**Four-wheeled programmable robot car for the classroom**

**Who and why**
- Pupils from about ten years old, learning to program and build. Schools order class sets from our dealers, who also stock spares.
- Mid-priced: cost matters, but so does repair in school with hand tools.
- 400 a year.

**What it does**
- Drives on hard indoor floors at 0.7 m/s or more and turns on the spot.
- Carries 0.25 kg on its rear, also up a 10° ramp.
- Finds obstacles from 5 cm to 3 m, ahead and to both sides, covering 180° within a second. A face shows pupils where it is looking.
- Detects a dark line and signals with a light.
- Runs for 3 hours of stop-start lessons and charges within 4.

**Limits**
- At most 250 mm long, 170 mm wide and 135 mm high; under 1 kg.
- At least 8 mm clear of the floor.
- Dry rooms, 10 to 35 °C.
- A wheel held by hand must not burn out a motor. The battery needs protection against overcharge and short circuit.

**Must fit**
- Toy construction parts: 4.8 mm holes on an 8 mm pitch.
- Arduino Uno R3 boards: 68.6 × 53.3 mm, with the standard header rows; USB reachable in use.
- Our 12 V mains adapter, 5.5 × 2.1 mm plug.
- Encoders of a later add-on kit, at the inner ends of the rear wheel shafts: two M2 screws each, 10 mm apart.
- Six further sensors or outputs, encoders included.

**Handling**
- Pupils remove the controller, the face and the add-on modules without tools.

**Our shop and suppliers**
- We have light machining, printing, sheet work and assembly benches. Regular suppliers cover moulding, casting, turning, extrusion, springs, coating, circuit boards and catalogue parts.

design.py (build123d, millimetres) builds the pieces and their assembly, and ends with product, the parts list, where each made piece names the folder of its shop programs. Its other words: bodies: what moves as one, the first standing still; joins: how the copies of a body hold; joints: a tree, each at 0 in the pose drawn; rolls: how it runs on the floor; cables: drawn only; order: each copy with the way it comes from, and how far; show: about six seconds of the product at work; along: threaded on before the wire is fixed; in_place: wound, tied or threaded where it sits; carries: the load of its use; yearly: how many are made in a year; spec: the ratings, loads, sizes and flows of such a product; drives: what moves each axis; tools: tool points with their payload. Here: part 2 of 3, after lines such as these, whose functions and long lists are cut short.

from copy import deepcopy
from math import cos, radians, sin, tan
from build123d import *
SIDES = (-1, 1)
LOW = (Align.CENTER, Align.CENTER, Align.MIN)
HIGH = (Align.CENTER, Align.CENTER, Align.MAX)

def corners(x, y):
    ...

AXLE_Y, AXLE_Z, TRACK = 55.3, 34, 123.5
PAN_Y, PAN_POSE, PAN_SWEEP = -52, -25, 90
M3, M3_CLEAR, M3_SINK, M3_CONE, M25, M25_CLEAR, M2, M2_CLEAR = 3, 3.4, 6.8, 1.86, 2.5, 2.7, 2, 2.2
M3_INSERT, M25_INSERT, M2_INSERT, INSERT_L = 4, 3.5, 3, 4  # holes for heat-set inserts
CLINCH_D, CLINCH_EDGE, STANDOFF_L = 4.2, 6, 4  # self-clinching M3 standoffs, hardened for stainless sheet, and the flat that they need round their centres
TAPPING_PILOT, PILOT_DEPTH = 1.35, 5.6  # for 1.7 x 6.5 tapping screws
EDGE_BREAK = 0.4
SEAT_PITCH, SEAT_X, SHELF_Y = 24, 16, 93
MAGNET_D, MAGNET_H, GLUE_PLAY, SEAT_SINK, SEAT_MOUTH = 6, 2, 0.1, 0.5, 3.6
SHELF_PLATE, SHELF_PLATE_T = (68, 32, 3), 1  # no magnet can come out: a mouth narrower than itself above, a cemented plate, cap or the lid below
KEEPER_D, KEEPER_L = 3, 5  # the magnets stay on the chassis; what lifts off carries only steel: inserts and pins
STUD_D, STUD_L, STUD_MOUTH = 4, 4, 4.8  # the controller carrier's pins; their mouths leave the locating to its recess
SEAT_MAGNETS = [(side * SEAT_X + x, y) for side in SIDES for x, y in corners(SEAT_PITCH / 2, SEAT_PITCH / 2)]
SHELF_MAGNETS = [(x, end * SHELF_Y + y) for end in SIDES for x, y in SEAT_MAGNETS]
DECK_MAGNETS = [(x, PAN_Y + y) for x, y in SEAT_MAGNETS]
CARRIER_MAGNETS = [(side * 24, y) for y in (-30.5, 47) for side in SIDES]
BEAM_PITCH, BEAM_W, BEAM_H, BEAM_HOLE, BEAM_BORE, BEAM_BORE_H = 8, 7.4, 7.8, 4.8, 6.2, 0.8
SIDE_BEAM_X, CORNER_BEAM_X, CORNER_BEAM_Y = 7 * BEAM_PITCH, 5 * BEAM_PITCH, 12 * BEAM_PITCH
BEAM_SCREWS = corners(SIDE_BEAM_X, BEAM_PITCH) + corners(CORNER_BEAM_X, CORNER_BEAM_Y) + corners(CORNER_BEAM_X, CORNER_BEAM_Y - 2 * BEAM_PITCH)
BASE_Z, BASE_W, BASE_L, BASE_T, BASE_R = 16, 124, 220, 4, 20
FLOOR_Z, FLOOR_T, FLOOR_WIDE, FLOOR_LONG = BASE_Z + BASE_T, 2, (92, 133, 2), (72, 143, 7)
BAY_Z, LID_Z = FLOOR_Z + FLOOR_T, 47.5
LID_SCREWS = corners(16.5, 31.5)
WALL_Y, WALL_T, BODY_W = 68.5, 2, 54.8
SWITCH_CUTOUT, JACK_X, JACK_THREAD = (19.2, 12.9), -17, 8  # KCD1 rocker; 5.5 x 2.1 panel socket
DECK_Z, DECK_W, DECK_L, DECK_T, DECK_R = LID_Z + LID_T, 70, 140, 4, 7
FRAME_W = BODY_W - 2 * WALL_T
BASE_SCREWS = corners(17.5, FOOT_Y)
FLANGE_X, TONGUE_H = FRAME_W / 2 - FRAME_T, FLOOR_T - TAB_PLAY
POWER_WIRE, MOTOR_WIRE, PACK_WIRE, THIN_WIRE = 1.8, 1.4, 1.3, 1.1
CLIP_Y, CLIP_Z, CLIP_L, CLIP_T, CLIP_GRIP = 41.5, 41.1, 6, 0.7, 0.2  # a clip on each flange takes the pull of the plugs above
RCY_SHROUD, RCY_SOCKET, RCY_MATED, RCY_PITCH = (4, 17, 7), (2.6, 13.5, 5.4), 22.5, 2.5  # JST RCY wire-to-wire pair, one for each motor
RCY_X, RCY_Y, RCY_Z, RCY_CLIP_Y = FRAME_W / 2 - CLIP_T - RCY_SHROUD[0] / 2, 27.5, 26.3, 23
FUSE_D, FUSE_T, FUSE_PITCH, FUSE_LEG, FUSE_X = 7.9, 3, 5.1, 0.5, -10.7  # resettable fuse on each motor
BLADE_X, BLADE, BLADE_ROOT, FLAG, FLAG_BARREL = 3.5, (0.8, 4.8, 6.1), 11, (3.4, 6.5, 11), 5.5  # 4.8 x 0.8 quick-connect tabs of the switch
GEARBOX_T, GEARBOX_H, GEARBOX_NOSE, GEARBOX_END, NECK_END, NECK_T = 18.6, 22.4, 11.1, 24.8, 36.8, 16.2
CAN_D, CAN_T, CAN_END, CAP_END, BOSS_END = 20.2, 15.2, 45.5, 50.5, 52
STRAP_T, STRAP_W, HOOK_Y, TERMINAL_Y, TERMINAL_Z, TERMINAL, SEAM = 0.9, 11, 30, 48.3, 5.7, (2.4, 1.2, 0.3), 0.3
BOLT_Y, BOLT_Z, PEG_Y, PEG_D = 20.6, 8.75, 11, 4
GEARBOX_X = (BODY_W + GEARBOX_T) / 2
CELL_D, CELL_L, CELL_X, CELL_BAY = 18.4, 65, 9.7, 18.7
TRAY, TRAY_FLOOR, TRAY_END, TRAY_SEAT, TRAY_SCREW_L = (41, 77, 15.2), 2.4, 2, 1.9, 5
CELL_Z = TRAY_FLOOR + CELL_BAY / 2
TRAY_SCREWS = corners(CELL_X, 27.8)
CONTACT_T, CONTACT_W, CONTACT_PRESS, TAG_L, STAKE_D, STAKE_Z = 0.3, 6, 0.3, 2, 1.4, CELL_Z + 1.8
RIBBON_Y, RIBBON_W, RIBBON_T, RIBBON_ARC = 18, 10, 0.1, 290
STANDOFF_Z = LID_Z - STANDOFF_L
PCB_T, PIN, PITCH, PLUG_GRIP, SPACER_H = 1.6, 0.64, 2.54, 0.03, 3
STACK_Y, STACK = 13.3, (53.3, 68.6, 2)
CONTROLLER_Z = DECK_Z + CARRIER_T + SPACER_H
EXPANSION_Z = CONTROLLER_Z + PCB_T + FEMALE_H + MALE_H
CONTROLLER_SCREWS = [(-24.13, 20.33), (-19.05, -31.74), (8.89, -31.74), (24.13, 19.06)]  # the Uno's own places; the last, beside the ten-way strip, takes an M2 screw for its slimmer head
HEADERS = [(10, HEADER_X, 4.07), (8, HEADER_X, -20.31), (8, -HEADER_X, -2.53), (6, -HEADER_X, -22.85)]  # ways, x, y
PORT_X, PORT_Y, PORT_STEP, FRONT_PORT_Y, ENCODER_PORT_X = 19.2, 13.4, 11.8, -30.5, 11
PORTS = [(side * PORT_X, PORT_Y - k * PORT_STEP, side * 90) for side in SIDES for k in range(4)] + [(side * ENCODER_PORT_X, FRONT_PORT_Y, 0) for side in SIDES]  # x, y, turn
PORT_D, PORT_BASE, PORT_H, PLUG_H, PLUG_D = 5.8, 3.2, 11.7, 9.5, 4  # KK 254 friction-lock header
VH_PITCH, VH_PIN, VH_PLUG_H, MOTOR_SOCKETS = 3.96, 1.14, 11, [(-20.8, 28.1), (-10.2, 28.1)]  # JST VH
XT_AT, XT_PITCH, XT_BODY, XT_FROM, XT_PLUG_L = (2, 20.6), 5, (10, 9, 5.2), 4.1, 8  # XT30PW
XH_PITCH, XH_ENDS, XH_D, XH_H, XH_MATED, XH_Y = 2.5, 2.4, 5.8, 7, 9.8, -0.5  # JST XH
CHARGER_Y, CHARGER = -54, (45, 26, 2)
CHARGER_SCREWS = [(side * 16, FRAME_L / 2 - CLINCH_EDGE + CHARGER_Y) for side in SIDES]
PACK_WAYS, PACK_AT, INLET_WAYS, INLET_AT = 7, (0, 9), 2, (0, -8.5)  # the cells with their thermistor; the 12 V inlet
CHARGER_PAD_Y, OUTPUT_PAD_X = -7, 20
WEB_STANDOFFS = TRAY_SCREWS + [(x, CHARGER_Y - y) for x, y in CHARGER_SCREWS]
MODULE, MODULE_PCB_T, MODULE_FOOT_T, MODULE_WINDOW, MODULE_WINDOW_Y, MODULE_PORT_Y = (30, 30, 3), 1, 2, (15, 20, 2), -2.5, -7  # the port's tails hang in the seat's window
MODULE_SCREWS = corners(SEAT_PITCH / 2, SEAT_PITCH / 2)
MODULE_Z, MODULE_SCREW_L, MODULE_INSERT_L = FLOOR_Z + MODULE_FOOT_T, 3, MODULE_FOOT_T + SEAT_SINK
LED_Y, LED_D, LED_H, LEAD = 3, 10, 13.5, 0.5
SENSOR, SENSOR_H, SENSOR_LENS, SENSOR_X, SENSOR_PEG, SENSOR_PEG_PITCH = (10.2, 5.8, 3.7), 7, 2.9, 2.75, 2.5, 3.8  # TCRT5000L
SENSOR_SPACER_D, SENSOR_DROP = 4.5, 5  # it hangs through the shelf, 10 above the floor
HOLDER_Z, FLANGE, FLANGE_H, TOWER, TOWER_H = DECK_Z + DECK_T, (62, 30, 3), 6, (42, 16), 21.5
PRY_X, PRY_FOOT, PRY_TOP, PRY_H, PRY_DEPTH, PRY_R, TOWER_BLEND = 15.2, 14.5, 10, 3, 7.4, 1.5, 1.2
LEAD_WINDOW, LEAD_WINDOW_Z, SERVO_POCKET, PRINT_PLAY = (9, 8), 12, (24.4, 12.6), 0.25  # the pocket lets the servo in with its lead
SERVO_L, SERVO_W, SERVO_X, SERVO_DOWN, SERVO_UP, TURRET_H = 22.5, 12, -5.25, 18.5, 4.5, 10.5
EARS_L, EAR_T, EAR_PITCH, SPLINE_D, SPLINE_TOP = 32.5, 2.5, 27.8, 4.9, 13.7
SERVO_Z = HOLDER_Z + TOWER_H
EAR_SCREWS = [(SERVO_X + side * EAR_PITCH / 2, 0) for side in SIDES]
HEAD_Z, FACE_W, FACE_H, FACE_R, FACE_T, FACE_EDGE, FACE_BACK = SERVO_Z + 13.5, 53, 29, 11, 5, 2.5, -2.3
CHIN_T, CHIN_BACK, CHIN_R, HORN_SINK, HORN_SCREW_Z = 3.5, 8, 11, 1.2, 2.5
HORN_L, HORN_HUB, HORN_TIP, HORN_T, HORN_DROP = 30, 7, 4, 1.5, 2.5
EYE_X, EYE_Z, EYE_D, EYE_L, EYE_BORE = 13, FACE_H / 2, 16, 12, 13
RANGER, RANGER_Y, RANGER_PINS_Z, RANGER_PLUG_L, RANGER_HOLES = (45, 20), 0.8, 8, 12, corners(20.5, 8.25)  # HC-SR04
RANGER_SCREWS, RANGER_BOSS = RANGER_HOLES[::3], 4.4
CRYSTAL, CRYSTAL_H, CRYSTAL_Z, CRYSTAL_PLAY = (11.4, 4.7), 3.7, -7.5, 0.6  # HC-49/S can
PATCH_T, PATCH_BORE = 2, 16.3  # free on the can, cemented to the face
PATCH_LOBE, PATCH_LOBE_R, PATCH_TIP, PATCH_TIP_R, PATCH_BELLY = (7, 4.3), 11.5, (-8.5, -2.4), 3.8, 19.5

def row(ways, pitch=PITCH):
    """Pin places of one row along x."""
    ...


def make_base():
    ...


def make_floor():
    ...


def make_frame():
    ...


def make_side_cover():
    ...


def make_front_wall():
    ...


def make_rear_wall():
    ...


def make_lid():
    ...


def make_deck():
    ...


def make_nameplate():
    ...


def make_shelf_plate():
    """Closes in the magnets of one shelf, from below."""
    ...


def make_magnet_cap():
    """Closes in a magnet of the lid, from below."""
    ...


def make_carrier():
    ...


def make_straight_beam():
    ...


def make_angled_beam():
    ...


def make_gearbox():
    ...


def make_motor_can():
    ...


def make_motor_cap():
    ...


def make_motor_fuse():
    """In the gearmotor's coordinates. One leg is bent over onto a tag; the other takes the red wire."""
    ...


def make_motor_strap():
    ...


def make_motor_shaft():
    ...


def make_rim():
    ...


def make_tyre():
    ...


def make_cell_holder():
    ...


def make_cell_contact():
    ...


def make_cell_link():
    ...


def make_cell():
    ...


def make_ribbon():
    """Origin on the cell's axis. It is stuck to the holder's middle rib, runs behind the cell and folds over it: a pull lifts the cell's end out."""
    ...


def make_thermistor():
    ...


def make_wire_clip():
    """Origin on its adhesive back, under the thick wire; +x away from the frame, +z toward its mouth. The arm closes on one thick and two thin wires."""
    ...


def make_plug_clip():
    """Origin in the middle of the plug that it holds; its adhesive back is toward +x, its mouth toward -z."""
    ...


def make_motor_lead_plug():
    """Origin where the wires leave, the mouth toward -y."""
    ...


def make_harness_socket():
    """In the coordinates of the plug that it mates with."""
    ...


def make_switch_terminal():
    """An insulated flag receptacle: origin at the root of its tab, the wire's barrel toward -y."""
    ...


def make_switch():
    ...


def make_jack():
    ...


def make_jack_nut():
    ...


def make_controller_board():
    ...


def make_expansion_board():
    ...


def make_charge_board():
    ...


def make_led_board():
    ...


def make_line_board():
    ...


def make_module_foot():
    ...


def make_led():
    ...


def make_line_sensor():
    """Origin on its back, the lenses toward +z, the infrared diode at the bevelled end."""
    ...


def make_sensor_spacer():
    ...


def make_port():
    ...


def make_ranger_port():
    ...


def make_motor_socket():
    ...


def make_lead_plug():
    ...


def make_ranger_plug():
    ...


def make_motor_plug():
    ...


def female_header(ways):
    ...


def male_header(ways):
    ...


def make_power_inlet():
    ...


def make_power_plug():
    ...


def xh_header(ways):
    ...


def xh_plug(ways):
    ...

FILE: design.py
# ---------------------------------------------------------------- head

def make_servo_holder():
    with BuildPart() as holder:
        with BuildSketch():
            RectangleRounded(*FLANGE)
        extrude(amount=FLANGE_H)
        chamfer(holder.faces().sort_by(Axis.Z)[-1].edges(), 0.8)
        with BuildSketch():
            RectangleRounded(*TOWER, 0.6)
        extrude(amount=TOWER_H)
        fillet(holder.faces().filter_by(Axis.Z).sort_by(Axis.Z)[1].inner_wires()[0].edges(), TOWER_BLEND)
        with BuildSketch(*[Plane.XZ.offset(side * FLANGE[1] / 2) for side in SIDES]) as notches:  # finger notches to lift it off its magnets
            for x in (-PRY_X, PRY_X):
                Polygon((x - PRY_FOOT / 2, 0), (x + PRY_FOOT / 2, 0), (x + PRY_TOP / 2, PRY_H), (x - PRY_TOP / 2, PRY_H), align=None)
            fillet(notches.vertices().group_by(Axis.Y)[-1], PRY_R)
        extrude(amount=PRY_DEPTH, both=True, mode=Mode.SUBTRACT)
        with Locations((SERVO_X, 0, TOWER_H)):
            Box(*SERVO_POCKET, SERVO_DOWN + 0.5, align=HIGH, mode=Mode.SUBTRACT)
        chamfer(holder.faces().sort_by(Axis.Z)[-1].inner_wires()[0].edges(), EDGE_BREAK)
        with Locations((-TOWER[0] / 2, 0, LEAD_WINDOW_Z)):
            Box(10, *LEAD_WINDOW, mode=Mode.SUBTRACT)
        with Locations((0, 0, TOWER_H)), Locations(*EAR_SCREWS):
            Hole(TAPPING_PILOT / 2, PILOT_DEPTH)
        with Locations(*SEAT_MAGNETS):
            Cylinder((KEEPER_D + GLUE_PLAY + PRINT_PLAY) / 2, KEEPER_L - SEAT_SINK, align=LOW, mode=Mode.SUBTRACT)
    return holder.part


def make_servo():
    with BuildPart() as servo:
        with Locations((SERVO_X, 0, -SERVO_DOWN)):
            Box(SERVO_L, SERVO_W, SERVO_DOWN + SERVO_UP, align=LOW)
        with Locations((SERVO_X, 0, 0)):
            Box(EARS_L, SERVO_W, EAR_T, align=LOW)
        fillet(servo.edges().filter_by(Axis.Z), 0.6)
        Cylinder(SERVO_W / 2 - 0.2, TURRET_H, align=LOW)
        with Locations((-5.8, 0, 0)):  # cover of the idler gears
            Cylinder(2.8, TURRET_H, align=LOW)
        with Locations(*EAR_SCREWS):
            Hole(1.1)
        with Locations((0, 0, SERVO_UP - 2)):
            Cylinder(SPLINE_D / 2 + 0.05, TURRET_H, align=LOW, mode=Mode.SUBTRACT)
        with Locations((0, 0, SERVO_UP + 1)):  # room of the output gear
            Cylinder(4.9, 3.2, align=LOW, mode=Mode.SUBTRACT)
    return servo.part


def spline():
    """The servo's 20-tooth output."""
    with BuildSketch() as teeth:
        Polygon(*[((SPLINE_D / 2 - 0.25 * (k % 2)) * cos(radians(9 * k)), (SPLINE_D / 2 - 0.25 * (k % 2)) * sin(radians(9 * k))) for k in range(40)], align=None)
    return teeth.sketch


def make_servo_shaft():
    with BuildPart() as shaft:
        with Locations((0, 0, SERVO_UP - 1.9)):
            Cylinder(SPLINE_D / 2, TURRET_H - SERVO_UP + 2.2, align=LOW)
        with Locations((0, 0, SERVO_UP + 1.1)):  # output gear
            Cylinder(4.7, 3, align=LOW)
        extrude(Plane.XY.offset(TURRET_H + 0.3) * spline(), SPLINE_TOP - TURRET_H - 0.3)
        with Locations((0, 0, SPLINE_TOP)):
            Hole(1, 7)
    return shaft.part


def horn_outline(play=0):
    with BuildSketch() as outline:
        with BuildLine():
            CenterArc((0, 0), HORN_HUB / 2 + play, 0, 360)
        make_face()
        with Locations(*[(side * (HORN_L - HORN_TIP) / 2, 0) for side in SIDES]):
            Circle(HORN_TIP / 2 + play)
        Polygon(*[(side * x, side * y) for side in SIDES for x, y in (((HORN_L - HORN_TIP) / 2, -HORN_TIP / 2 - play), ((HORN_L - HORN_TIP) / 2, HORN_TIP / 2 + play), (0, HORN_HUB / 2 - 0.5 + play))], align=None)
    return outline.sketch


def make_horn():
    with BuildPart() as horn:
        extrude(Plane.XY.offset(HORN_SINK - HORN_T) * horn_outline(), HORN_T)
        with Locations((0, 0, -HORN_DROP)):
            Cylinder(HORN_HUB / 2, HORN_DROP, align=LOW)
        extrude(Plane.XY.offset(-HORN_DROP) * spline(), HORN_DROP + SERVO_Z + SPLINE_TOP - HEAD_Z, mode=Mode.SUBTRACT)
        Hole(1.1)
        with Locations(*[(side * x, 0) for side in SIDES for x in range(5, 14, 2)]):
            Hole(0.55)
    return horn.part


def make_face_plate():
    front = FACE_BACK - FACE_T
    with BuildPart() as face:
        with BuildSketch(Plane.XZ.offset(-front)):
            with Locations((0, EYE_Z)):
                RectangleRounded(FACE_W, FACE_H, FACE_R)
        extrude(amount=front - CHIN_BACK)
        fillet(face.faces().sort_by(Axis.Y)[0].edges(), FACE_EDGE)
        with Locations((0, FACE_BACK, CHIN_T)):  # leaves the chin, which sits on the horn
            Box(FACE_W, CHIN_BACK - FACE_BACK, FACE_H, align=(Align.CENTER, Align.MIN, Align.MIN), mode=Mode.SUBTRACT)
        with BuildSketch():
            with Locations((0, CHIN_BACK - FACE_W / 2)):
                Rectangle(FACE_W, FACE_W)
                RectangleRounded(FACE_W - 2, FACE_W, CHIN_R, mode=Mode.SUBTRACT)
            with Locations((0, FACE_BACK - FACE_W / 2)):
                Rectangle(FACE_W, FACE_W, mode=Mode.SUBTRACT)
        extrude(amount=CHIN_T, mode=Mode.SUBTRACT)
        with BuildSketch(Plane.XZ.offset(-FACE_BACK)):  # collars and screw bosses on which the rangefinder's board seats
            with Locations((-EYE_X, EYE_Z), (EYE_X, EYE_Z)):
                Circle(EYE_D / 2 + 1.6)
            with Locations((0, EYE_Z)), Locations(*RANGER_SCREWS):
                Circle(RANGER_BOSS / 2)
        extrude(amount=FACE_BACK - RANGER_Y)
        with Locations(Plane.XZ), Locations((-EYE_X, EYE_Z), (EYE_X, EYE_Z)):
            Hole(EYE_D / 2 + PRINT_PLAY)
        with Locations(*[Plane((x, RANGER_Y, EYE_Z + z), z_dir=(0, 1, 0)) for x, z in RANGER_SCREWS]):
            Hole(TAPPING_PILOT / 2, PILOT_DEPTH)
        with BuildSketch(Plane.XZ.offset(-RANGER_Y)):  # room for the rangefinder's crystal
            with Locations((0, EYE_Z + CRYSTAL_Z)):
                SlotOverall(*[size + 2 * CRYSTAL_PLAY for size in CRYSTAL])
        extrude(amount=CRYSTAL_H + CRYSTAL_PLAY, mode=Mode.SUBTRACT)
        extrude(horn_outline(0.2), HORN_SINK, mode=Mode.SUBTRACT)
        with Locations((0, 0, CHIN_T)):
            CounterBoreHole(1.2, 2.2, CHIN_T - HORN_SCREW_Z, CHIN_T)
    return face.part


def patch_outline():
    """An egg round the transducer, its lobe toward +x: straight above, bellied below."""
    with BuildSketch() as outline:
        with BuildLine() as edge:
            lobe, tip = Vector(PATCH_LOBE), Vector(PATCH_TIP)
            span = (lobe - tip).length
            way = (lobe - tip) / span
            up = way.rotate(Axis.Z, 90)
            slope = (PATCH_LOBE_R - PATCH_TIP_R) / span
            normal = up * (1 - slope ** 2) ** 0.5 - way * slope
            to_tip, to_lobe = PATCH_BELLY - PATCH_TIP_R, PATCH_BELLY - PATCH_LOBE_R
            along = (to_tip ** 2 - to_lobe ** 2 + span ** 2) / (2 * span)
            centre = tip + way * along + up * (to_tip ** 2 - along ** 2) ** 0.5
            brow = Line(lobe + normal * PATCH_LOBE_R, tip + normal * PATCH_TIP_R)
            nose = TangentArc(brow @ 1, centre + (tip - centre) * (PATCH_BELLY / to_tip), tangent=brow % 1)
            belly = TangentArc(nose @ 1, centre + (lobe - centre) * (PATCH_BELLY / to_lobe), tangent=nose % 1)
            TangentArc(belly @ 1, brow @ 0, tangent=belly % 1)
        make_face()
        Circle(PATCH_BORE / 2, mode=Mode.SUBTRACT)
    return outline.sketch


def make_left_patch():
    with BuildPart() as patch:
        extrude(patch_outline(), PATCH_T, dir=(0, 0, 1))
    return patch.part


def make_right_patch():
    with BuildPart() as patch:
        add(make_left_patch())
        mirror(about=Plane.YZ, mode=Mode.REPLACE)
    return patch.part


def make_ranger_board():
    """Origin in the middle of its front face, +z toward the transducers."""
    with BuildPart() as ranger:
        Box(*RANGER, PCB_T, align=HIGH)
        with Locations(*RANGER_HOLES):
            Hole(1)
        with BuildSketch():  # crystal
            with Locations((0, CRYSTAL_Z)):
                SlotOverall(*CRYSTAL)
        extrude(amount=CRYSTAL_H)
        with Locations((0, 0, -PCB_T)):
            with Locations((-16, 0), (16, 0)):
                Box(4, 10, 1.5, align=HIGH)
            with Locations((0, -2)):
                Box(9, 4, 1.5, align=HIGH)
            with Locations((0, RANGER_PINS_Z)):
                Box(4 * PITCH, 2.5, 2.5, align=HIGH)
                with Locations(*row(4)):
                    Box(PIN, PIN, 9, align=HIGH)
    return ranger.part


def make_transducer():
    with BuildPart() as can:
        Cylinder(EYE_D / 2, EYE_L, align=LOW)
        fillet(can.edges().sort_by(Axis.Z)[-1], 0.6)
        with Locations((0, 0, EYE_L)):
            Hole(EYE_BORE / 2, 5)
        with Locations((0, 0, EYE_L - 5)):  # sound cone
            Cone(1.5, 3.5, 2.5, align=LOW)
    return can.part


def make_transducer_mesh():
    with BuildPart() as mesh:
        with BuildSketch():
            Circle(EYE_BORE / 2)
            with Locations(*[p for p in GridLocations(1, 1, 13, 13).local_locations if p.position.length < EYE_BORE / 2 - 0.6]):
                Rectangle(0.55, 0.55, mode=Mode.SUBTRACT)
        extrude(amount=0.3)
    return mesh.part


# ---------------------------------------------------------------- standard parts

def make_magnet():
    with BuildPart() as magnet:
        Cylinder(MAGNET_D / 2, MAGNET_H, align=LOW)
        chamfer(magnet.edges().filter_by(GeomType.CIRCLE), 0.15)
    return magnet.part


def sleeve(outside, bore, length, align=LOW):
    """A spacer, standoff or insert."""
    with BuildPart() as part:
        Cylinder(outside / 2, length, align=align)
        Hole(bore / 2)
    return part.part


def make_keeper_pin(diameter=KEEPER_D, length=KEEPER_L):
    with BuildPart() as pin:
        Cylinder(diameter / 2, length, align=LOW)
        chamfer(pin.edges().filter_by(GeomType.CIRCLE), 0.3)
    return pin.part


def screw(d, length, head_d, head_h, key=0, pan=False, point=0):
    """A button or pan head screw; key: its hexagon socket, else a cross recess."""
    with BuildPart() as part:
        with BuildSketch(Plane.XZ):
            with BuildLine():
                rim, tip = head_h * (0.45 if pan else 0.15), point or 0.12 * d
                Polyline((0.28 * head_d, head_h), (0, head_h), (0, -length), (0.2 if point else d / 2 - tip, -length), (d / 2, tip - length), (d / 2, 0), (head_d / 2, 0), (head_d / 2, rim))
                RadiusArc((head_d / 2, rim), (0.28 * head_d, head_h), -0.6 * head_d)
            make_face()
        revolve()
        with BuildSketch(Plane.XY.offset(head_h)):
            if key:
                RegularPolygon(key / 2, 6, major_radius=False)
            else:
                Rectangle(d, d / 4)
                Rectangle(d / 4, d)
        extrude(amount=-0.65 * head_h, mode=Mode.SUBTRACT)
    return part.part


def make_m3_button(length):
    return screw(M3, length, 5.7, 1.65, key=2)


def make_m25_button(length):
    return screw(M25, length, 4.7, 1.4, key=1.5)


def make_m3_countersunk(length):
    with BuildPart() as part:
        with BuildSketch(Plane.XZ):
            Polygon((0, 0), (0, -length), (1.2, -length), (M3 / 2, 0.3 - length), (M3 / 2, -M3_CONE), (3.36, 0), align=None)
        revolve()
        with BuildSketch():
            RegularPolygon(1, 6, major_radius=False)
        extrude(amount=-1.2, mode=Mode.SUBTRACT)
    return part.part


# ---------------------------------------------------------------- places

def at(origin, x_dir, z_dir):
    return Location(Plane(origin, x_dir=x_dir, z_dir=z_dir))


FLIP = Rot(180, 0, 0)
WHEELS = dict(zip(("front right", "front left", "rear right", "rear left"), corners(1, 1)))
MOTORS = [at((i * GEARBOX_X, j * AXLE_Y, AXLE_Z), (i, 0, 0), (0, 0, -i * j)) for i, j in WHEELS.values()]
HUBS = [at((i * TRACK / 2, j * AXLE_Y, AXLE_Z), (0, 0, 1), (i, 0, 0)) for i, j in WHEELS.values()]
TRAY_AT = Pos(0, 0, STANDOFF_Z) * Rot(0, 180, 0)
CHARGER_AT = Pos(0, CHARGER_Y, STANDOFF_Z) * FLIP
PANEL = at((0, WALL_Y + WALL_T / 2, AXLE_Z), (1, 0, 0), (0, 1, 0))
PACK_SOCKET, INLET_SOCKET = [CHARGER_AT * Pos(x, y, PCB_T) for x, y in (PACK_AT, INLET_AT)]
TERMINALS = [PANEL * Pos(side * BLADE_X, 0, -BLADE_ROOT) for side in SIDES]
MOTOR_PLUGS = [at((i * RCY_X, j * RCY_Y, RCY_Z), (i, 0, 0), (0, 0, i * j)) for i, j in WHEELS.values()]
CONTROLLER_TOP = Pos(0, STACK_Y, CONTROLLER_Z + PCB_T)
EXPANSION_TOP = Pos(0, STACK_Y, EXPANSION_Z + PCB_T)
PORTS_AT = [EXPANSION_TOP * Pos(x, y) * Rot(0, 0, turn) for x, y, turn in PORTS]
MODULES = [Pos(side * SEAT_X, -SHELF_Y, MODULE_Z) for side in SIDES]
MODULE_PORTS = [module * Pos(0, MODULE_PORT_Y, MODULE_PCB_T) * Rot(0, 0, 180) for module in MODULES]
PLUGGED = [*MODULE_PORTS, PORTS_AT[2], PORTS_AT[6], PORTS_AT[7]]  # both modules; their two ports; the servo's port
HEAD = Pos(0, PAN_Y, HEAD_Z) * Rot(0, 0, PAN_POSE)
RANGER_AT = HEAD * Pos(0, RANGER_Y, EYE_Z) * Rot(90, 0, 0)
PATCH_Z = RANGER_Y - FACE_BACK + FACE_T

if __name__ == "__main__":
    magnet, stud, port, tyre, rim = make_magnet(), make_keeper_pin(STUD_D, STUD_L), make_port(), make_tyre(), make_rim()
    gearbox, can, cap, strap, shaft = make_gearbox(), make_motor_can(), make_motor_cap(), make_motor_strap(), make_motor_shaft()
    straight_beam, angled_beam, cover, cell, cell_contact = make_straight_beam(), make_angled_beam(), make_side_cover(), make_cell(), make_cell_contact()
    beam_screw, motor_bolt, charger_screw, board_screw = make_m3_button(10), make_m3_button(25), make_m3_button(5), make_m25_button(8)
    base_screw, lid_screw, tray_screw = make_m3_countersunk(10), make_m3_countersunk(6), make_m3_countersunk(TRAY_SCREW_L)
    tapping_screw, horn_screw, module_screw = screw(1.7, 6.5, 3.2, 1.41, pan=True, point=1.36), screw(M2, 8, 4, 1.6, pan=True), screw(M2, MODULE_SCREW_L, 4.5, 1.2)
    standoff, keeper_pin, ribbon, sensor_spacer, switch_terminal = sleeve(CLINCH_D, M3, STANDOFF_L), make_keeper_pin(), make_ribbon(), make_sensor_spacer(), make_switch_terminal()
    motor_fuse, motor_lead_plug, harness_socket, plug_clip = make_motor_fuse(), make_motor_lead_plug(), make_harness_socket(), make_plug_clip()
    beam_insert, carrier_insert, module_insert = sleeve(M3_INSERT, M3, INSERT_L, HIGH), sleeve(M25_INSERT, M25, INSERT_L, HIGH), sleeve(M2_INSERT, M2, MODULE_INSERT_L, HIGH)
    board_spacer, wire_clip, module_foot, lead_plug = sleeve(5, M25_CLEAR, SPACER_H), make_wire_clip(), make_module_foot(), make_lead_plug()
    motor_socket, motor_plug, ranger_plug = make_motor_socket(), make_motor_plug(), make_ranger_plug()
    transducer, mesh = make_transducer(), make_transducer_mesh()
    shelf_plate, magnet_cap, slim_insert = make_shelf_plate(), make_magnet_cap(), sleeve(M2_INSERT, M2, INSERT_L, HIGH)
    females = lambda n: [CONTROLLER_TOP * Pos(x, y) * Rot(0, 0, 90) * female_header(n) for ways, x, y in HEADERS if ways == n]
    males = lambda n: [EXPANSION_TOP * Pos(x, y, -PCB_T) * Rot(0, 0, 90) * male_header(n) for ways, x, y in HEADERS if ways == n]
    assembly = Compound(children=[
        Pos(0, 0, BASE_Z) * make_base(),  # Base-1
        Pos(0, 0, FLOOR_Z) * make_floor(),  # Floor-1
        Pos(0, 0, BAY_Z) * make_frame(),  # Frame-1
        *[Pos(x, y, LID_Z) * FLIP * standoff for x, y in WEB_STANDOFFS],  # Web standoff
        *[at((side * FLANGE_X, CLIP_Y, CLIP_Z), (-side, 0, 0), (0, 0, -1)) * wire_clip for side in SIDES],  # Wire clip
        *[at((side * FRAME_W / 2, 0, BAY_Z), (0, side, 0), (side, 0, 0)) * cover for side in SIDES],  # Side cover
        Pos(0, WALL_T / 2 - WALL_Y, BAY_Z) * Rot(90, 0, 0) * make_front_wall(),  # Front wall-1
        Pos(0, WALL_T / 2 + WALL_Y, BAY_Z) * Rot(90, 0, 0) * make_rear_wall(),  # Rear wall-1
        Pos(0, 0, LID_Z) * make_lid(),  # Lid-1
        Pos(0, 0, DECK_Z) * make_deck(),  # Deck-1
        Pos(0, PAN_Y, DECK_Z) * make_nameplate(),  # Nameplate-1
        *[Pos(x, y, BASE_Z + 0.04) * FLIP * base_screw for x, y in BASE_SCREWS],  # Base screw
        *[Pos(x, y, DECK_Z - 0.04) * lid_screw for x, y in LID_SCREWS],  # Lid screw
        *[Pos(side * SIDE_BEAM_X, 0, FLOOR_Z) * straight_beam for side in SIDES],  # Straight beam
        *[at((i * CORNER_BEAM_X, j * CORNER_BEAM_Y, FLOOR_Z + BEAM_H * (i != j)), (i, 0, 0), (0, 0, i * j)) * angled_beam for i, j in corners(1, 1)],  # Angled beam
        *[Pos(x, y, FLOOR_Z) * beam_insert for x, y in BEAM_SCREWS],  # Beam insert
        *[Pos(x, y, FLOOR_Z + BEAM_H - BEAM_BORE_H) * beam_screw for x, y in BEAM_SCREWS],  # Beam screw
        *[Pos(x, y, FLOOR_Z - SEAT_SINK - MAGNET_H) * magnet for x, y in SHELF_MAGNETS],  # Shelf magnet
        *[Pos(0, end * SHELF_Y, BASE_Z - SHELF_PLATE_T) * shelf_plate for end in SIDES],  # Shelf plate
        *[Pos(x, y, HOLDER_Z - SEAT_SINK - MAGNET_H) * magnet for x, y in DECK_MAGNETS],  # Deck magnet
        *[Pos(x, y, DECK_Z - SEAT_SINK - MAGNET_H) * magnet for x, y in CARRIER_MAGNETS],  # Lid magnet
        *[Pos(x, y, LID_Z) * magnet_cap for x, y in CARRIER_MAGNETS],  # Magnet cap
        *[motor * gearbox for motor in MOTORS],  # Gearbox
        *[motor * can for motor in MOTORS],  # Motor can
        *[motor * cap for motor in MOTORS],  # Motor end cap
        *[motor * strap for motor in MOTORS],  # Motor strap
        *[hub * Pos(0, 0, GEARBOX_X - TRACK / 2) * shaft for hub in HUBS],  # Output shaft
        *[motor * Pos(GEARBOX_T / 2, BOLT_Y, side * BOLT_Z) * Rot(0, 90, 0) * motor_bolt for motor in MOTORS for side in SIDES],  # Motor bolt
        *[motor * motor_fuse for motor in MOTORS],  # Motor fuse
        *[place * motor_lead_plug for place in MOTOR_PLUGS],  # Motor lead plug
        *[place * harness_socket for place in MOTOR_PLUGS],  # Harness socket
        *[at((i * RCY_X, j * RCY_CLIP_Y, RCY_Z), (i, 0, 0), (0, 0, 1)) * plug_clip for i, j in WHEELS.values()],  # Plug clip
        *[hub * rim for hub in HUBS],  # Rim
        *[hub * tyre for hub in HUBS],  # Tyre
        TRAY_AT * make_cell_holder(),  # Cell holder-1
        *[TRAY_AT * Pos(side * CELL_X, 0) * Rot(0, 0, 180) * cell_contact for side in SIDES],  # Cell contact
        TRAY_AT * make_cell_link(),  # Cell link-1
        *[TRAY_AT * Pos(x, y, TRAY_SEAT - 0.04) * tray_screw for x, y in TRAY_SCREWS],  # Cell holder screw
        *[TRAY_AT * Pos(side * CELL_X, side * CELL_L / 2, CELL_Z) * Rot(side * 90, 0, 0) * cell for side in SIDES],  # Cell
        *[TRAY_AT * at((side * CELL_X, side * RIBBON_Y, CELL_Z), (side, 0, 0), (0, -side, 0)) * ribbon for side in SIDES],  # Pull ribbon
        TRAY_AT * Pos(0, -28, TRAY[2]) * make_thermistor(),  # Thermistor-1
        CHARGER_AT * make_charge_board(),  # Charge board-1
        *[CHARGER_AT * Pos(x, y, PCB_T) * charger_screw for x, y in CHARGER_SCREWS],  # Charge board screw
        INLET_SOCKET * xh_header(INLET_WAYS),  # Charge board socket-1
        INLET_SOCKET * xh_plug(INLET_WAYS),  # Charge board plug-1
        PACK_SOCKET * xh_header(PACK_WAYS),  # Pack socket-1
        PACK_SOCKET * xh_plug(PACK_WAYS),  # Pack plug-1
        PANEL * make_switch(),  # Power switch-1
        *[place * switch_terminal for place in TERMINALS],  # Switch terminal
        PANEL * Pos(JACK_X, 0, -WALL_T) * make_jack(),  # Charge socket-1
        PANEL * Pos(JACK_X, 0, 0) * make_jack_nut(),  # Charge socket nut-1
        Pos(0, 0, DECK_Z) * make_carrier(),  # Controller carrier-1
        *[Pos(x, y, DECK_Z - SEAT_SINK) * stud for x, y in CARRIER_MAGNETS],  # Carrier keeper
        *[CONTROLLER_TOP * Pos(x, y, -PCB_T - SPACER_H) * carrier_insert for x, y in CONTROLLER_SCREWS[:3]],  # Carrier insert
        CONTROLLER_TOP * Pos(*CONTROLLER_SCREWS[3], -PCB_T - SPACER_H) * slim_insert,  # Slim carrier insert-1
        *[CONTROLLER_TOP * Pos(x, y, -PCB_T - SPACER_H) * board_spacer for x, y in CONTROLLER_SCREWS],  # Controller spacer
        CONTROLLER_TOP * Pos(0, 0, -PCB_T) * make_controller_board(),  # Controller board-1
        *[CONTROLLER_TOP * Pos(x, y) * board_screw for x, y in CONTROLLER_SCREWS[:3]],  # Controller screw
        CONTROLLER_TOP * Pos(*CONTROLLER_SCREWS[3]) * horn_screw,  # Slim controller screw-1
        *females(10),  # Socket strip 10
        *females(8),  # Socket strip 8
        *females(6),  # Socket strip 6
        *males(10),  # Pin strip 10
        *males(8),  # Pin strip 8
        *males(6),  # Pin strip 6
        EXPANSION_TOP * Pos(0, 0, -PCB_T) * make_expansion_board(),  # Expansion board-1
        *[place * port for place in PORTS_AT],  # Port
        EXPANSION_TOP * Pos(0, FRONT_PORT_Y) * make_ranger_port(),  # Rangefinder port-1
        *[EXPANSION_TOP * Pos(x, y) * motor_socket for x, y in MOTOR_SOCKETS],  # Motor socket
        *[EXPANSION_TOP * Pos(x, y, PORT_BASE) * motor_plug for x, y in MOTOR_SOCKETS],  # Motor plug
        EXPANSION_TOP * Pos(*XT_AT) * make_power_inlet(),  # Power inlet-1
        EXPANSION_TOP * Pos(*XT_AT) * make_power_plug(),  # Power plug-1
        *[place * Pos(0, 0, PORT_BASE) * lead_plug for place in PLUGGED],  # Lead plug
        EXPANSION_TOP * Pos(0, FRONT_PORT_Y, PORT_BASE) * ranger_plug,  # Rangefinder plug-1
        RANGER_AT * Pos(0, RANGER_PINS_Z, -PCB_T - 2.5) * FLIP * ranger_plug,  # Rangefinder plug-2
        *[module * Pos(0, 0, -MODULE_FOOT_T) * module_foot for module in MODULES],  # Module foot
        *[module * Pos(x, y) * module_insert for module in MODULES for x, y in MODULE_SCREWS],  # Module insert
        MODULES[0] * make_line_board(),  # Line sensor board-1
        *[MODULES[0] * Pos(side * SENSOR_X, 0) * sensor_spacer for side in SIDES],  # Sensor spacer
        MODULES[0] * Pos(0, 0, -SENSOR_DROP) * Rot(0, 180, 0) * make_line_sensor(),  # Line sensor-1
        MODULES[1] * make_led_board(),  # LED board-1
        MODULES[1] * Pos(0, LED_Y, MODULE_PCB_T) * make_led(),  # LED-1
        *[place * port for place in MODULE_PORTS],  # Module port
        *[module * Pos(x, y, MODULE_PCB_T) * module_screw for module in MODULES for x, y in MODULE_SCREWS],  # Module screw
        Pos(0, PAN_Y, HOLDER_Z) * make_servo_holder(),  # Servo holder-1
        *[Pos(x, y, HOLDER_Z - SEAT_SINK) * keeper_pin for x, y in DECK_MAGNETS],  # Holder pin
        Pos(0, PAN_Y, SERVO_Z) * make_servo(),  # Servo-1
        *[Pos(x, PAN_Y + y, SERVO_Z + EAR_T) * tapping_screw for x, y in EAR_SCREWS],  # Servo screw
        HEAD * Pos(0, 0, SERVO_Z - HEAD_Z) * make_servo_shaft(),  # Servo shaft-1
        HEAD * make_horn(),  # Horn-1
        HEAD * make_face_plate(),  # Face-1
        HEAD * Pos(0, 0, HORN_SCREW_Z) * horn_screw,  # Horn screw-1
        RANGER_AT * make_ranger_board(),  # Rangefinder board-1
        *[RANGER_AT * Pos(x, y, -PCB_T) * FLIP * tapping_screw for x, y in RANGER_SCREWS],  # Rangefinder screw
        *[RANGER_AT * Pos(side * EYE_X, 0) * transducer for side in SIDES],  # Transducer
        *[RANGER_AT * Pos(side * EYE_X, 0, EYE_L - 1.2) * Rot(0, 0, 45) * mesh for side in SIDES],  # Transducer mesh
        RANGER_AT * Pos(-EYE_X, 0, PATCH_Z) * make_right_patch(),  # Right eye patch-1
        RANGER_AT * Pos(EYE_X, 0, PATCH_Z) * make_left_patch(),  # Left eye patch-1
    ])


# ---------------------------------------------------------------- cables

def wire(finish, d, route, radius=0, first="chassis"):
    """A cable along a route of corners, each bent at three diameters or more; first: the body that holds its start."""
    route, radius = [Vector(p) for p in route], radius or 3.05 * d
    ways = [(b - a).normalized() for a, b in zip(route, route[1:])]
    stops = [(route[0], ways[0])]
    for corner, come, go in zip(route[1:], ways, ways[1:]):
        reach = radius * tan(radians(come.get_angle(go)) / 2)
        stops += [(corner - come * reach, come), (corner + go * reach, go)]
    stops.append((route[-1], ways[-1]))
    stops = [stop for k, stop in enumerate(stops) if k in (0, len(stops) - 1) or (stop[0] - stops[k - 1][0]).length > 0.3]
    return {"d": d, "finish": finish, "through": [[first if k == 0 else "chassis", [round(v, 2) for v in p], [round(v, 3) for v in way]] for k, (p, way) in enumerate(stops)]}


def spot(place, x=0, y=0, z=0):
    return tuple((place * Pos(x, y, z)).position)


SIDE_WAY, SIDE_WAY_Z, UNDER_PACK_Z = 21.2, 31.6, 27.7  # the gap beside the cell holder, and the way under the charge board
PAD_Y, PAD_Z, TAG_Y, TAG_Z = CHARGER_Y - CHARGER_PAD_Y, STANDOFF_Z - PCB_T, TRAY[1] / 2 + TAG_L, STANDOFF_Z - CELL_Z
LUG_Y, UNDER_LID_Z = WALL_Y - WALL_T / 2 - 10.4, 45.2
PLUG_TOP = PORT_BASE + PLUG_H


def clipped(side, d, before, *ys):
    """Points of a wire in line with a wire clip; before: the room that the wires take which went in first."""
    return [(side * (FLANGE_X - CLIP_T - (d - CLIP_GRIP) / 2), y, CLIP_Z - before - d / 2) for y in ys]


def pack_wires():
    """The cell holder's lead: two wires to each pole for 6 A, the middle tap and the thermistor, all in one keyed plug."""
    pins = [spot(PACK_SOCKET, x, XH_Y, XH_MATED) for x, _ in row(PACK_WAYS, XH_PITCH)]
    into = lambda pin, y: [(pin[0], y, UNDER_PACK_Z), (pin[0], pin[1], UNDER_PACK_Z), pin]
    return [
        *[wire(colour, PACK_WIRE, [(side * CELL_X + k * PACK_WIRE / 2, -TAG_Y, TAG_Z), *into(pin, -53)])
          for side, colour, pair in ((-1, "red plastic", pins[:2]), (1, "black plastic", pins[-2:])) for k, pin in zip(SIDES, pair)],
        *[wire("black plastic", 0.7, [(k * 0.5, -31, 27.2), (k * 0.5, -36, 27.2), (k * 0.5 - 4, -43, 28.5), (k * 0.5 - 4, -48, 28.5), *into(pin, -57)]) for k, pin in zip(SIDES, pins[2:4])],
        wire("blue plastic", 1, [(CELL_X, TAG_Y, TAG_Z), (CELL_X, 44, TAG_Z), (SIDE_WAY, 44, SIDE_WAY_Z), (SIDE_WAY, -43, SIDE_WAY_Z), (15, -47, 25.5), (pins[4][0], -53, 25.5), *into(pins[4], -58)]),
    ]


def supply_wires():
    """The battery leads come down the middle of the lid's slot, beside the way of a USB plug."""
    minus, plus = [spot(EXPANSION_TOP * Pos(*XT_AT), side * XT_PITCH / 2, XT_FROM + XT_BODY[1] + XT_PLUG_L, XT_BODY[2] / 2) for side in (1, -1)]
    feed, switched = [spot(terminal, 0, -FLAG_BARREL, FLAG[0] / 2 - FLAG[2]) for terminal in TERMINALS]
    from_pad = lambda side, y: [(side * OUTPUT_PAD_X, PAD_Y, PAD_Z), (side * OUTPUT_PAD_X, PAD_Y, 35.5), (side * 22.3, -38, 35.5), *clipped(side, POWER_WIRE, 0, -29, y)]
    return [
        wire("red plastic", POWER_WIRE, [*from_pad(-1, 50), (-11.5, feed[1], UNDER_LID_Z), (*feed[:2], UNDER_LID_Z), feed]),
        wire("red plastic", POWER_WIRE, [plus, (plus[0], 67, plus[2]), (-2, 61.5, 58), (-1, 61.5, UNDER_LID_Z), (*switched[:2], UNDER_LID_Z), switched]),
        wire("black plastic", POWER_WIRE, [*from_pad(1, 57), (1.5, 61.5, 42.3), (1.5, 61.5, 57), (-0.5, 72, 66), (minus[0], 68, minus[2] + 2), (minus[0], 60, minus[2]), minus]),
        *[wire(colour, THIN_WIRE, [(JACK_X, LUG_Y, lug_z), (JACK_X, 50, lug_z), (-SIDE_WAY, 42, z), (-SIDE_WAY, -40, z), (-16, inlet[1], z - 6.4), (inlet[0], inlet[1], z - 6.4), inlet])
          for colour, lug_z, z, inlet in (("red plastic", AXLE_Z, SIDE_WAY_Z + 1.2, spot(INLET_SOCKET, -XH_PITCH / 2, XH_Y, XH_MATED)), ("black plastic", AXLE_Z - 3.5, SIDE_WAY_Z, spot(INLET_SOCKET, XH_PITCH / 2, XH_Y, XH_MATED)))],
    ]


def motor_leads():
    """Each motor has the same lead: red from its fuse, black from its other tag, in a loop to its plug."""
    leads = []
    for motor, plug in zip(MOTORS, MOTOR_PLUGS):
        for colour, pole, start in (("red plastic", 1, spot(motor, FUSE_X, TERMINAL_Y - FUSE_PITCH - FUSE_LEG / 2, TERMINAL_Z)), ("black plastic", -1, spot(motor, -CAN_T / 2 - 1.1, TERMINAL_Y - 0.6, -TERMINAL_Z))):
            end = spot(plug, z=-pole * RCY_PITCH / 2)
            i, j, outer = (1 if end[0] > 0 else -1), (1 if end[1] > 0 else -1), end[2] < RCY_Z
            lane, turn = 34.4 + 1.25 * outer, RCY_Y + 3.5 + 1.25 * outer
            leads.append(wire(colour, THIN_WIRE, [start, *[(i * 25.8, j * 11, start[2])] * (pole < 0), (i * (24.4 - pole), j * 16.5, lane if outer else lane - 2), (end[0], j * 22, lane), (end[0], j * turn, lane), (end[0], j * turn, end[2]), end]))
    return leads

def motor_harnesses():
    """One a side: from the VH plug to the front motor's socket, and on to the rear one's. Each passes the slot at its own end; above it both rise on the -x side, clear of the USB plug and of the controller's jack."""
    wires, back = [], RCY_Y - RCY_MATED
    for side, socket in zip(SIDES, MOTOR_SOCKETS):
        for pole, colour in zip(SIDES, ("white plastic", "light grey plastic")):
            x, y, top = spot(EXPANSION_TOP * Pos(*socket), side * pole * VH_PITCH / 2, 0, PORT_BASE + VH_PLUG_H)
            z, before = RCY_Z + pole * RCY_PITCH / 2, POWER_WIRE + MOTOR_WIRE * (pole < 0)
            rise, run, clip = clipped(side, MOTOR_WIRE, before, -pole * 0.8 + 0.4, 30, 48.5 - pole * 0.8)
            slot_x, slot_y, above = side * 7 + pole * side * 0.8, 57.6, (-7.3 + 1.8 * side + pole * side * 0.8)
            wires += [wire(colour, MOTOR_WIRE, [(side * RCY_X, -back, z), (side * (RCY_X - 0.4), rise[1], z), rise, clip, (slot_x, slot_y, 42 + pole), (slot_x, slot_y, 51 + pole * (side > 0)), (above, slot_y, 58 + pole * (side > 0)),
                                                (above, slot_y, 74), (x, slot_y - 2, top + 4.6), (x, y, top + 4.6), (x, y, top)]),
                      wire(colour, THIN_WIRE, [(side * RCY_X, -back, z), (side * (RCY_X + 1.3 + 0.7 * pole), 0, RCY_Z), (side * RCY_X, back, 2 * RCY_Z - z)])]  # crossed, as the rear socket lies the other way up
    return wires


def module_leads():
    """The kit's three-wire leads, pin 1 to pin 1: tucked under the lid's overhang, then up the side to their ports"""
    leads, tuck_z = [], LID_Z - 1.1
    for side, start, end in zip(SIDES, PLUGGED[:2], PLUGGED[2:4]):
        for k in (-1, 0, 1):
            a, b = spot(start, k * PITCH, z=PLUG_TOP), spot(end, k * PITCH, z=PLUG_TOP)
            tuck_x, across = side * 31 - 1.4 * k, side * 1.9 * k
            leads.append(wire("black plastic", 1.1, [a, (a[0], a[1], a[2] + 4), (tuck_x, -74, tuck_z), (tuck_x, across - 22, tuck_z), (side * 39, across - 15, tuck_z),
                                                     (side * 30, b[1], b[2] - 12), (side * 26.5, b[1], b[2] + 3.5), (b[0], b[1], b[2] + 3.5), b]))
    return leads


def head_wires():
    servo = []
    for k, colour in zip((-1, 0, 1), ("brown plastic", "red plastic", "orange plastic")):
        x, y, top = spot(PLUGGED[4], k * PITCH, 0, PLUG_TOP)
        loop = [(SERVO_X - SERVO_L / 2, 0, 65.5), (-25, 0, 68), (-32, 4, 71.5), (-28, 14, 65.5), (-18, 19, 63.3), (6, 20, 64.5)]
        servo.append(wire(colour, 1.15, [*[(a, PAN_Y + b, c + 1.25 * k) for a, b, c in loop], (x, -31 - k, 69 + 1.25 * k), (x, -24 - k, top + 5 + 1.25 * k), (x, y, top + 5 + 1.25 * k), (x, y, top)]))
    ranger = []
    for x, _ in row(4, 1.9):  # the loop is long enough for the head's whole sweep
        plug = RANGER_AT * Pos(x, RANGER_PINS_Z, -PCB_T - 2.5 - RANGER_PLUG_L)
        end = spot(EXPANSION_TOP, x, FRONT_PORT_Y, PORT_BASE + RANGER_PLUG_L)
        ranger.append({"d": 1.1, "finish": "white plastic", "through": [
            ["head", list(spot(plug)), [-sin(radians(PAN_POSE)), cos(radians(PAN_POSE)), 0]], ["chassis", [x + 21, -5, 107], [0.2, 0.9, -0.4]],
            ["chassis", [x + 17, 3, 97], [-0.55, 0, -0.85]], ["chassis", [x + 8, -4, 92], [-0.65, -0.75, 0]], ["chassis", [x + 0.6, end[1] + 3.6, end[2] + 3.6], [-0.3, -0.95, 0]],
            ["chassis", list(end), [0, 0, -1]]]})
    return servo + ranger


# ---------------------------------------------------------------- product

def copies(name, count, start=1):
    return [f"{name}-{k}" for k in range(start, start + count)]


def joined(many, others, how):
    return [[a, b, how] for a, b in zip(many, others * len(many) if len(others) == 1 else others)]


def put(names, way, travel=30):
    return {"put": names.split(", ") if isinstance(names, str) else names, "from": list(way), "travel": travel}


def made(folder, finish, material="ABS"):
    return {"folder": folder, "material": material, "finish": finish}


def bought(name, finish, material, grams, **more):
    return {"bought": name, "finish": finish, "material": material, "grams": grams, **more}


UP, DOWN, REAR = (0, 0, 1), (0, 0, -1), (0, 1, 0)
AHEAD, ASTERN = [(way * sin(radians(PAN_POSE)), -way * cos(radians(PAN_POSE)), 0) for way in (1, -1)]
BLACK, WHITE, CREAM = "#1b1b1d plastic", "#f3f2ef plastic", "#f1ece0 plastic"
GEARMOTOR = "TT geared DC motor 48:1 with the 3 to 9 V winding, double shaft; at 7.4 V 240 rpm, 1.2 A and 0.09 N m at stall"
WHEEL = "TT robot wheel 68 x 26.5, five spokes, with rubber tyre, for the 5.4 x 3.7 shaft"
SERVO = "9 g micro servo 5 V, 0.13 N m, 180 degrees"
RANGEFINDER = "HC-SR04 ultrasonic rangefinder 5 V 15 mA"
CELL_HOLDER = "holder for two 18650 cells in series, leaf contacts"
JACK = "DC-022B panel socket 5.5 x 2.1, 12 V 3 A, with nut"
STRIPS = ["10-1", "8-1", "8-2", "6-1"]
MOTOR_PARTS = ["Gearbox", "Motor can", "Motor end cap", "Motor strap", "Output shaft"]
LEAD_PORTS = ["Module port-1", "Module port-2", "Port-3", "Port-7", "Port-8"]
MODULE_BOARDS = ["Line sensor board-1", "LED board-1"]

product = {
    "name": "OmegaBot four-wheel educational robot",
    "yearly": 400,
    "pieces": {
        "Base": made("base", WHITE), "Deck": made("deck", WHITE), "Face": made("face", WHITE),
        "Floor": made("floor", BLACK), "Lid": made("lid", BLACK), "Side cover": made("side_cover", BLACK),
        "Front wall": made("front_wall", BLACK), "Rear wall": made("rear_wall", BLACK), "Nameplate": made("nameplate", BLACK),
        "Controller carrier": made("carrier", BLACK), "Module foot": made("module_foot", BLACK), "Servo holder": made("servo_holder", BLACK),
        "Shelf plate": made("shelf_plate", WHITE), "Magnet cap": made("magnet_cap", BLACK),
        "Left eye patch": made("left_patch", "#2a2a2d plastic"), "Right eye patch": made("right_patch", "#2a2a2d plastic"),
        "Frame": made("frame", "stainless steel", "stainless steel 304"),
        "Controller board": made("controller_board", "#1c2a22 plastic", "FR4"), "Expansion board": made("expansion_board", "#24502c plastic", "FR4"),
        "Charge board": made("charge_board", "#24502c plastic", "FR4"),
        "LED board": made("led_board", BLACK, "FR4"), "Line sensor board": made("line_board", BLACK, "FR4"),
        "Straight beam": bought("toy construction beam 1 x 5", BLACK, "ABS", 1.2),
        "Angled beam": bought("toy construction beam 2 x 4, 90 degrees", BLACK, "ABS", 1.3),
        "Gearbox": bought(GEARMOTOR, BLACK, "ABS", 10), "Motor can": bought(GEARMOTOR, "zinc steel", "steel", 15),
        "Motor end cap": bought(GEARMOTOR, "#35353a plastic", "PA6", 2.5), "Motor strap": bought(GEARMOTOR, "clear", "PVC", 0.7),
        "Output shaft": bought(GEARMOTOR, WHITE, "acetal (POM)", 1.8),
        "Motor fuse": bought("resettable PTC fuse RXEF040, holds 0.4 A, trips at 0.8 A", "#d9a520 plastic", "epoxy", 0.4),
        "Rim": bought(WHEEL, BLACK, "ABS", 13), "Tyre": bought(WHEEL, "black rubber", "rubber NR", 18.5),
        "Servo": bought(SERVO, "#3d3832 plastic", "PC", 8.5),
        "Servo shaft": bought(SERVO, WHITE, "acetal (POM)", 0.5, threads=[{"male": False, "d": 2, "pitch": 0.4, "from": [0, 0, SPLINE_TOP], "to": [0, 0, SPLINE_TOP - 7]}]),
        "Horn": bought("double servo horn, 20 teeth on 4.9", BLACK, "PA6", 0.3),
        "Rangefinder board": bought(RANGEFINDER, "#2b3f66 paint", "FR4", 4.1), "Transducer": bought(RANGEFINDER, "aluminium", "aluminium", 2.1),
        "Transducer mesh": bought(RANGEFINDER, "blackened steel", "steel", 0.1),
        "Cell": {"bought": "CELL 18650", "finish": "blue plastic", "grams": 45},
        "Cell holder": bought(CELL_HOLDER, BLACK, "ABS", 14),
        "Cell contact": bought(CELL_HOLDER, "nickel", "spring steel", 0.3, flexible=True), "Cell link": bought(CELL_HOLDER, "nickel", "spring steel", 0.7, flexible=True),
        "Thermistor": bought("NTC thermistor 10k on leads", BLACK, "epoxy", 0.2),
        "Pull ribbon": bought("polyester ribbon, 10 wide", "red fabric", "fabric", 0.05),
        "Switch terminal": bought("insulated flag receptacle 4.8 x 0.8, 10 A", "clear", "PA6", 0.6),
        "Power switch": bought("KCD1 rocker switch 21 x 15, 10 A, snap-in", BLACK, "PA6", 4),
        "Charge socket": bought(JACK, "nickel", "brass", 3, threads=[{"male": True, "d": JACK_THREAD, "pitch": 0.75, "from": [0, 0, 0], "to": [0, 0, 5]}]),
        "Charge socket nut": bought("panel nut M8 x 0.75", "nickel", "brass", 0.6, threads=[{"male": False, "d": JACK_THREAD, "pitch": 0.75, "from": [0, 0, 0], "to": [0, 0, 2]}]),
        "LED": bought("LED 10 mm, clear, white, 3 V 20 mA", "clear", "epoxy", 1.2),
        "Line sensor": bought("TCRT5000L reflective sensor, long leads", BLACK, "PC", 0.3), "Sensor spacer": bought("nylon lead spacer 4.5 x 5, two holes", BLACK, "PA6", 0.08),
        "Port": bought("KK 254 header, 3 ways, 3 A", CREAM, "PA6", 0.4), "Module port": bought("KK 254 header, 3 ways, 3 A", CREAM, "PA6", 0.4),
        "Rangefinder port": bought("KK 254 header, 4 ways, 3 A", CREAM, "PA6", 0.5),
        "Lead plug": bought("KK 254 plug, 3 ways, 3 A", BLACK, "PA6", 0.4), "Rangefinder plug": bought("KK 254 plug, 4 ways, 3 A", WHITE, "PA6", 0.6),
        "Motor socket": bought("JST VH header, 2 ways, 10 A", WHITE, "PA6", 0.6), "Motor plug": bought("JST VH plug, 2 ways, 10 A", WHITE, "PA6", 0.8),
        "Power inlet": bought("XT30PW-M connector, 15 A", "#e8c22a plastic", "PA6", 1.4), "Power plug": bought("XT30U-F plug, 15 A", "#e8c22a plastic", "PA6", 1.2),
        "Charge board socket": bought("JST XH header, 2 ways, 3 A", WHITE, "PA6", 0.3), "Charge board plug": bought("JST XH plug, 2 ways, 3 A", WHITE, "PA6", 0.3),
        "Pack socket": bought("JST XH header, 7 ways, 3 A a pin", WHITE, "PA6", 0.8), "Pack plug": bought("JST XH plug, 7 ways, 3 A a pin", WHITE, "PA6", 0.8),
        "Motor lead plug": bought("JST RCY plug, 2 ways, 3 A", "#b3261e plastic", "PA6", 0.5), "Harness socket": bought("JST RCY socket, 2 ways, 3 A", "#b3261e plastic", "PA6", 0.3),
        **{f"Socket strip {n}": bought(f"socket strip 2.54, {n} ways", BLACK, "PBT", n / 12) for n in (6, 8, 10)},
        **{f"Pin strip {n}": bought(f"board-stacking pin strip 2.54 with two insulators, 5.08 high, {n} ways", BLACK, "PBT", n / 8) for n in (6, 8, 10)},
        "Controller spacer": bought("nylon spacer 2.7 x 3", BLACK, "PA6", 0.05), "Wire clip": bought("self-adhesive wire clip, 6 wide", BLACK, "PA6", 0.1),
        "Plug clip": bought("self-adhesive clip for 4 x 7, 6 wide", BLACK, "PA6", 0.1),
        "Shelf magnet": {"bought": "MAGNET 6x2"}, "Deck magnet": {"bought": "MAGNET 6x2"}, "Lid magnet": {"bought": "MAGNET 6x2"},
        "Holder pin": {"bought": "ISO2338 3x5"}, "Carrier keeper": bought("zinc-plated steel pin 4 x 4", "zinc steel", "steel", 0.39),
        "Web standoff": {"bought": "STANDOFF M3x4"},
        "Beam insert": {"bought": "INSERT M3x4"}, "Carrier insert": {"bought": "INSERT M2.5x4"},
        "Slim carrier insert": bought("knurled brass insert M2 x 4", "brass", "brass", 0.13, threads=[{"male": False, "d": M2, "pitch": 0.4, "from": [0, 0, 0], "to": [0, 0, -INSERT_L]}]),
        "Module insert": bought("knurled steel insert M2 x 2.5", "zinc steel", "steel", 0.08, threads=[{"male": False, "d": M2, "pitch": 0.4, "from": [0, 0, 0], "to": [0, 0, -MODULE_INSERT_L]}]),
        "Module screw": bought("truss head screw JIS B 1111 M2 x 3", "blackened steel", "steel", 0.15, threads=[{"male": True, "d": M2, "pitch": 0.4, "from": [0, 0, 0], "to": [0, 0, -MODULE_SCREW_L]}]),
        "Motor bolt": {"bought": "ISO7380 M3x25"},  # with a nylon locking patch, since the gearmotors shake them
        "Base screw": {"bought": "ISO10642 M3x10"}, "Lid screw": {"bought": "ISO10642 M3x6"},
        # nylon, so that no steel head lies under a cell's sleeve
        "Cell holder screw": bought("nylon countersunk screw M3 x 5", WHITE, "PA6", 0.06, threads=[{"male": True, "d": M3, "pitch": 0.5, "from": [0, 0, -M3_CONE], "to": [0, 0, -TRAY_SCREW_L]}]),
        "Beam screw": {"bought": "ISO7380 M3x10"}, "Charge board screw": {"bought": "ISO7380 M3x5"}, "Controller screw": {"bought": "ISO7380 M2.5x8", "finish": "blackened steel"}, "Slim controller screw": {"bought": "ISO7045 M2x8"},
        "Servo screw": {"bought": "TAPPING 1.7x6.5"}, "Rangefinder screw": {"bought": "TAPPING 1.7x6.5"}, "Horn screw": {"bought": "ISO7045 M2x8"},
    },
    "bodies": {
        "chassis": ["Frame-1"],
        **{f"{name} wheel": [f"Output shaft-{k}", f"Rim-{k}", f"Tyre-{k}"] for k, name in enumerate(WHEELS, 1)},
        "head": ["Servo shaft-1", "Horn-1", "Face-1", "Horn screw-1", "Rangefinder board-1", *copies("Rangefinder screw", 2), *copies("Transducer", 2), *copies("Transducer mesh", 2), "Left eye patch-1", "Right eye patch-1", "Rangefinder plug-2"],
    },
    "joins": [
        *joined(copies("Shelf magnet", 16), ["Base-1"], "glue"), *joined(copies("Deck magnet", 8), ["Deck-1"], "glue"), *joined(copies("Lid magnet", 4), ["Lid-1"], "glue"),
        *joined(copies("Shelf plate", 2), ["Base-1"], "glue"), *joined(copies("Magnet cap", 4), ["Lid-1"], "glue"),
        *joined(copies("Holder pin", 8), ["Servo holder-1"], "glue"), *joined(copies("Carrier keeper", 4), ["Controller carrier-1"], "glue"),
        *joined(copies("Holder pin", 8), copies("Deck magnet", 8), "magnet"), *joined(copies("Carrier keeper", 4), copies("Lid magnet", 4), "magnet"),
        *joined(copies("Module insert", 8), copies("Shelf magnet", 8), "magnet"),
        # the standoffs are clinched into the frame's web, straight down through the open channel, and the inserts are melted in with their knurls
        *joined(copies("Web standoff", 6), ["Frame-1"], "press"),
        *joined(copies("Beam insert", 12), ["Base-1"], "press"), *joined([*copies("Carrier insert", 3), "Slim carrier insert-1"], ["Controller carrier-1"], "press"),
        *joined(copies("Module insert", 4), ["Module foot-1"], "press"), *joined(copies("Module insert", 4, 5), ["Module foot-2"], "press"),
        *[["Cell holder-1", leaf, "stake"] for leaf in (*copies("Cell contact", 2), "Cell link-1")],
        ["Deck-1", "Lid-1", "glue"], ["Nameplate-1", "Lid-1", "glue"], ["Thermistor-1", "Cell holder-1", "glue"], *joined(copies("Wire clip", 2), ["Frame-1"], "glue"),
        *joined(copies("Plug clip", 4), copies("Side cover", 2) * 2, "glue"), *joined(copies("Motor lead plug", 4), copies("Plug clip", 4), "snap"), *joined(copies("Pull ribbon", 2), ["Cell holder-1"], "glue"),
        *joined(copies("Rim", 4), copies("Output shaft", 4), "press"), *joined(copies("Motor fuse", 4), copies("Motor end cap", 4), "solder"),
        *joined(copies("Cell", 2), ["Cell holder-1"], "snap"), ["Power switch-1", "Rear wall-1", "snap"],
        ["Right eye patch-1", "Face-1", "glue"], ["Left eye patch-1", "Face-1", "glue"],
        *joined([f"Socket strip {n}" for n in STRIPS], ["Controller board-1"], "solder"),
        *joined([*[f"Pin strip {n}" for n in STRIPS], *copies("Port", 10), "Rangefinder port-1", *copies("Motor socket", 2), "Power inlet-1"], ["Expansion board-1"], "solder"),
        *joined(["Charge board socket-1", "Pack socket-1"], ["Charge board-1"], "solder"), *joined(copies("Module port", 2), MODULE_BOARDS, "solder"), *joined(["Line sensor-1", "LED-1"], MODULE_BOARDS, "solder"),
        # plugs and pin strips hold by their spring contacts and friction locks, and pull off by hand
        *[[f"Pin strip {n}", f"Socket strip {n}", "press"] for n in STRIPS],
        *joined(copies("Lead plug", 5), LEAD_PORTS, "press"), *joined(copies("Motor plug", 2), copies("Motor socket", 2), "press"),
        ["Charge board plug-1", "Charge board socket-1", "press"], ["Pack plug-1", "Pack socket-1", "press"], ["Power plug-1", "Power inlet-1", "press"],
        *joined(copies("Harness socket", 4), copies("Motor lead plug", 4), "press"), *joined(copies("Switch terminal", 2), ["Power switch-1"], "press"),
        *joined(copies("Rangefinder plug", 2), ["Rangefinder port-1", "Rangefinder board-1"], "press"),
    ],
    "joints": [
        *[{"name": name, "type": "hinge", "on": "chassis", "moves": f"{name} wheel", "at": [i * GEARBOX_X, j * AXLE_Y, AXLE_Z], "axis": [1, 0, 0]} for name, (i, j) in WHEELS.items()],
        {"name": "pan", "type": "hinge", "on": "chassis", "moves": "head", "at": [0, PAN_Y, SERVO_Z + TURRET_H], "axis": [0, 0, 1], "range": [-PAN_SWEEP - PAN_POSE, PAN_SWEEP - PAN_POSE]},
    ],
    "drives": [
        *[{"joint": name, "by": [f"Gearbox-{k}", f"Output shaft-{k}"], "rated": 0.02, "peak": 0.09, "speed": 1440} for k, name in enumerate(WHEELS, 1)],
        {"joint": "pan", "by": ["Servo-1", "Servo shaft-1"], "rated": 0.04, "peak": 0.13, "speed": 460},
    ],
    "tools": [{"on": "Face-1", "at": list(spot(RANGER_AT, z=EYE_L)), "payload_kg": 0}, {"on": "Base-1", "at": [0, SHELF_Y, FLOOR_Z], "payload_kg": 0.25}],
    "rolls": {"along": [0, -1, 0], "wheels": [[name, f"Tyre-{k}"] for k, name in enumerate(WHEELS, 1)]},
    "carries": [{"on": ["Base-1"], "newtons": 2.5}],
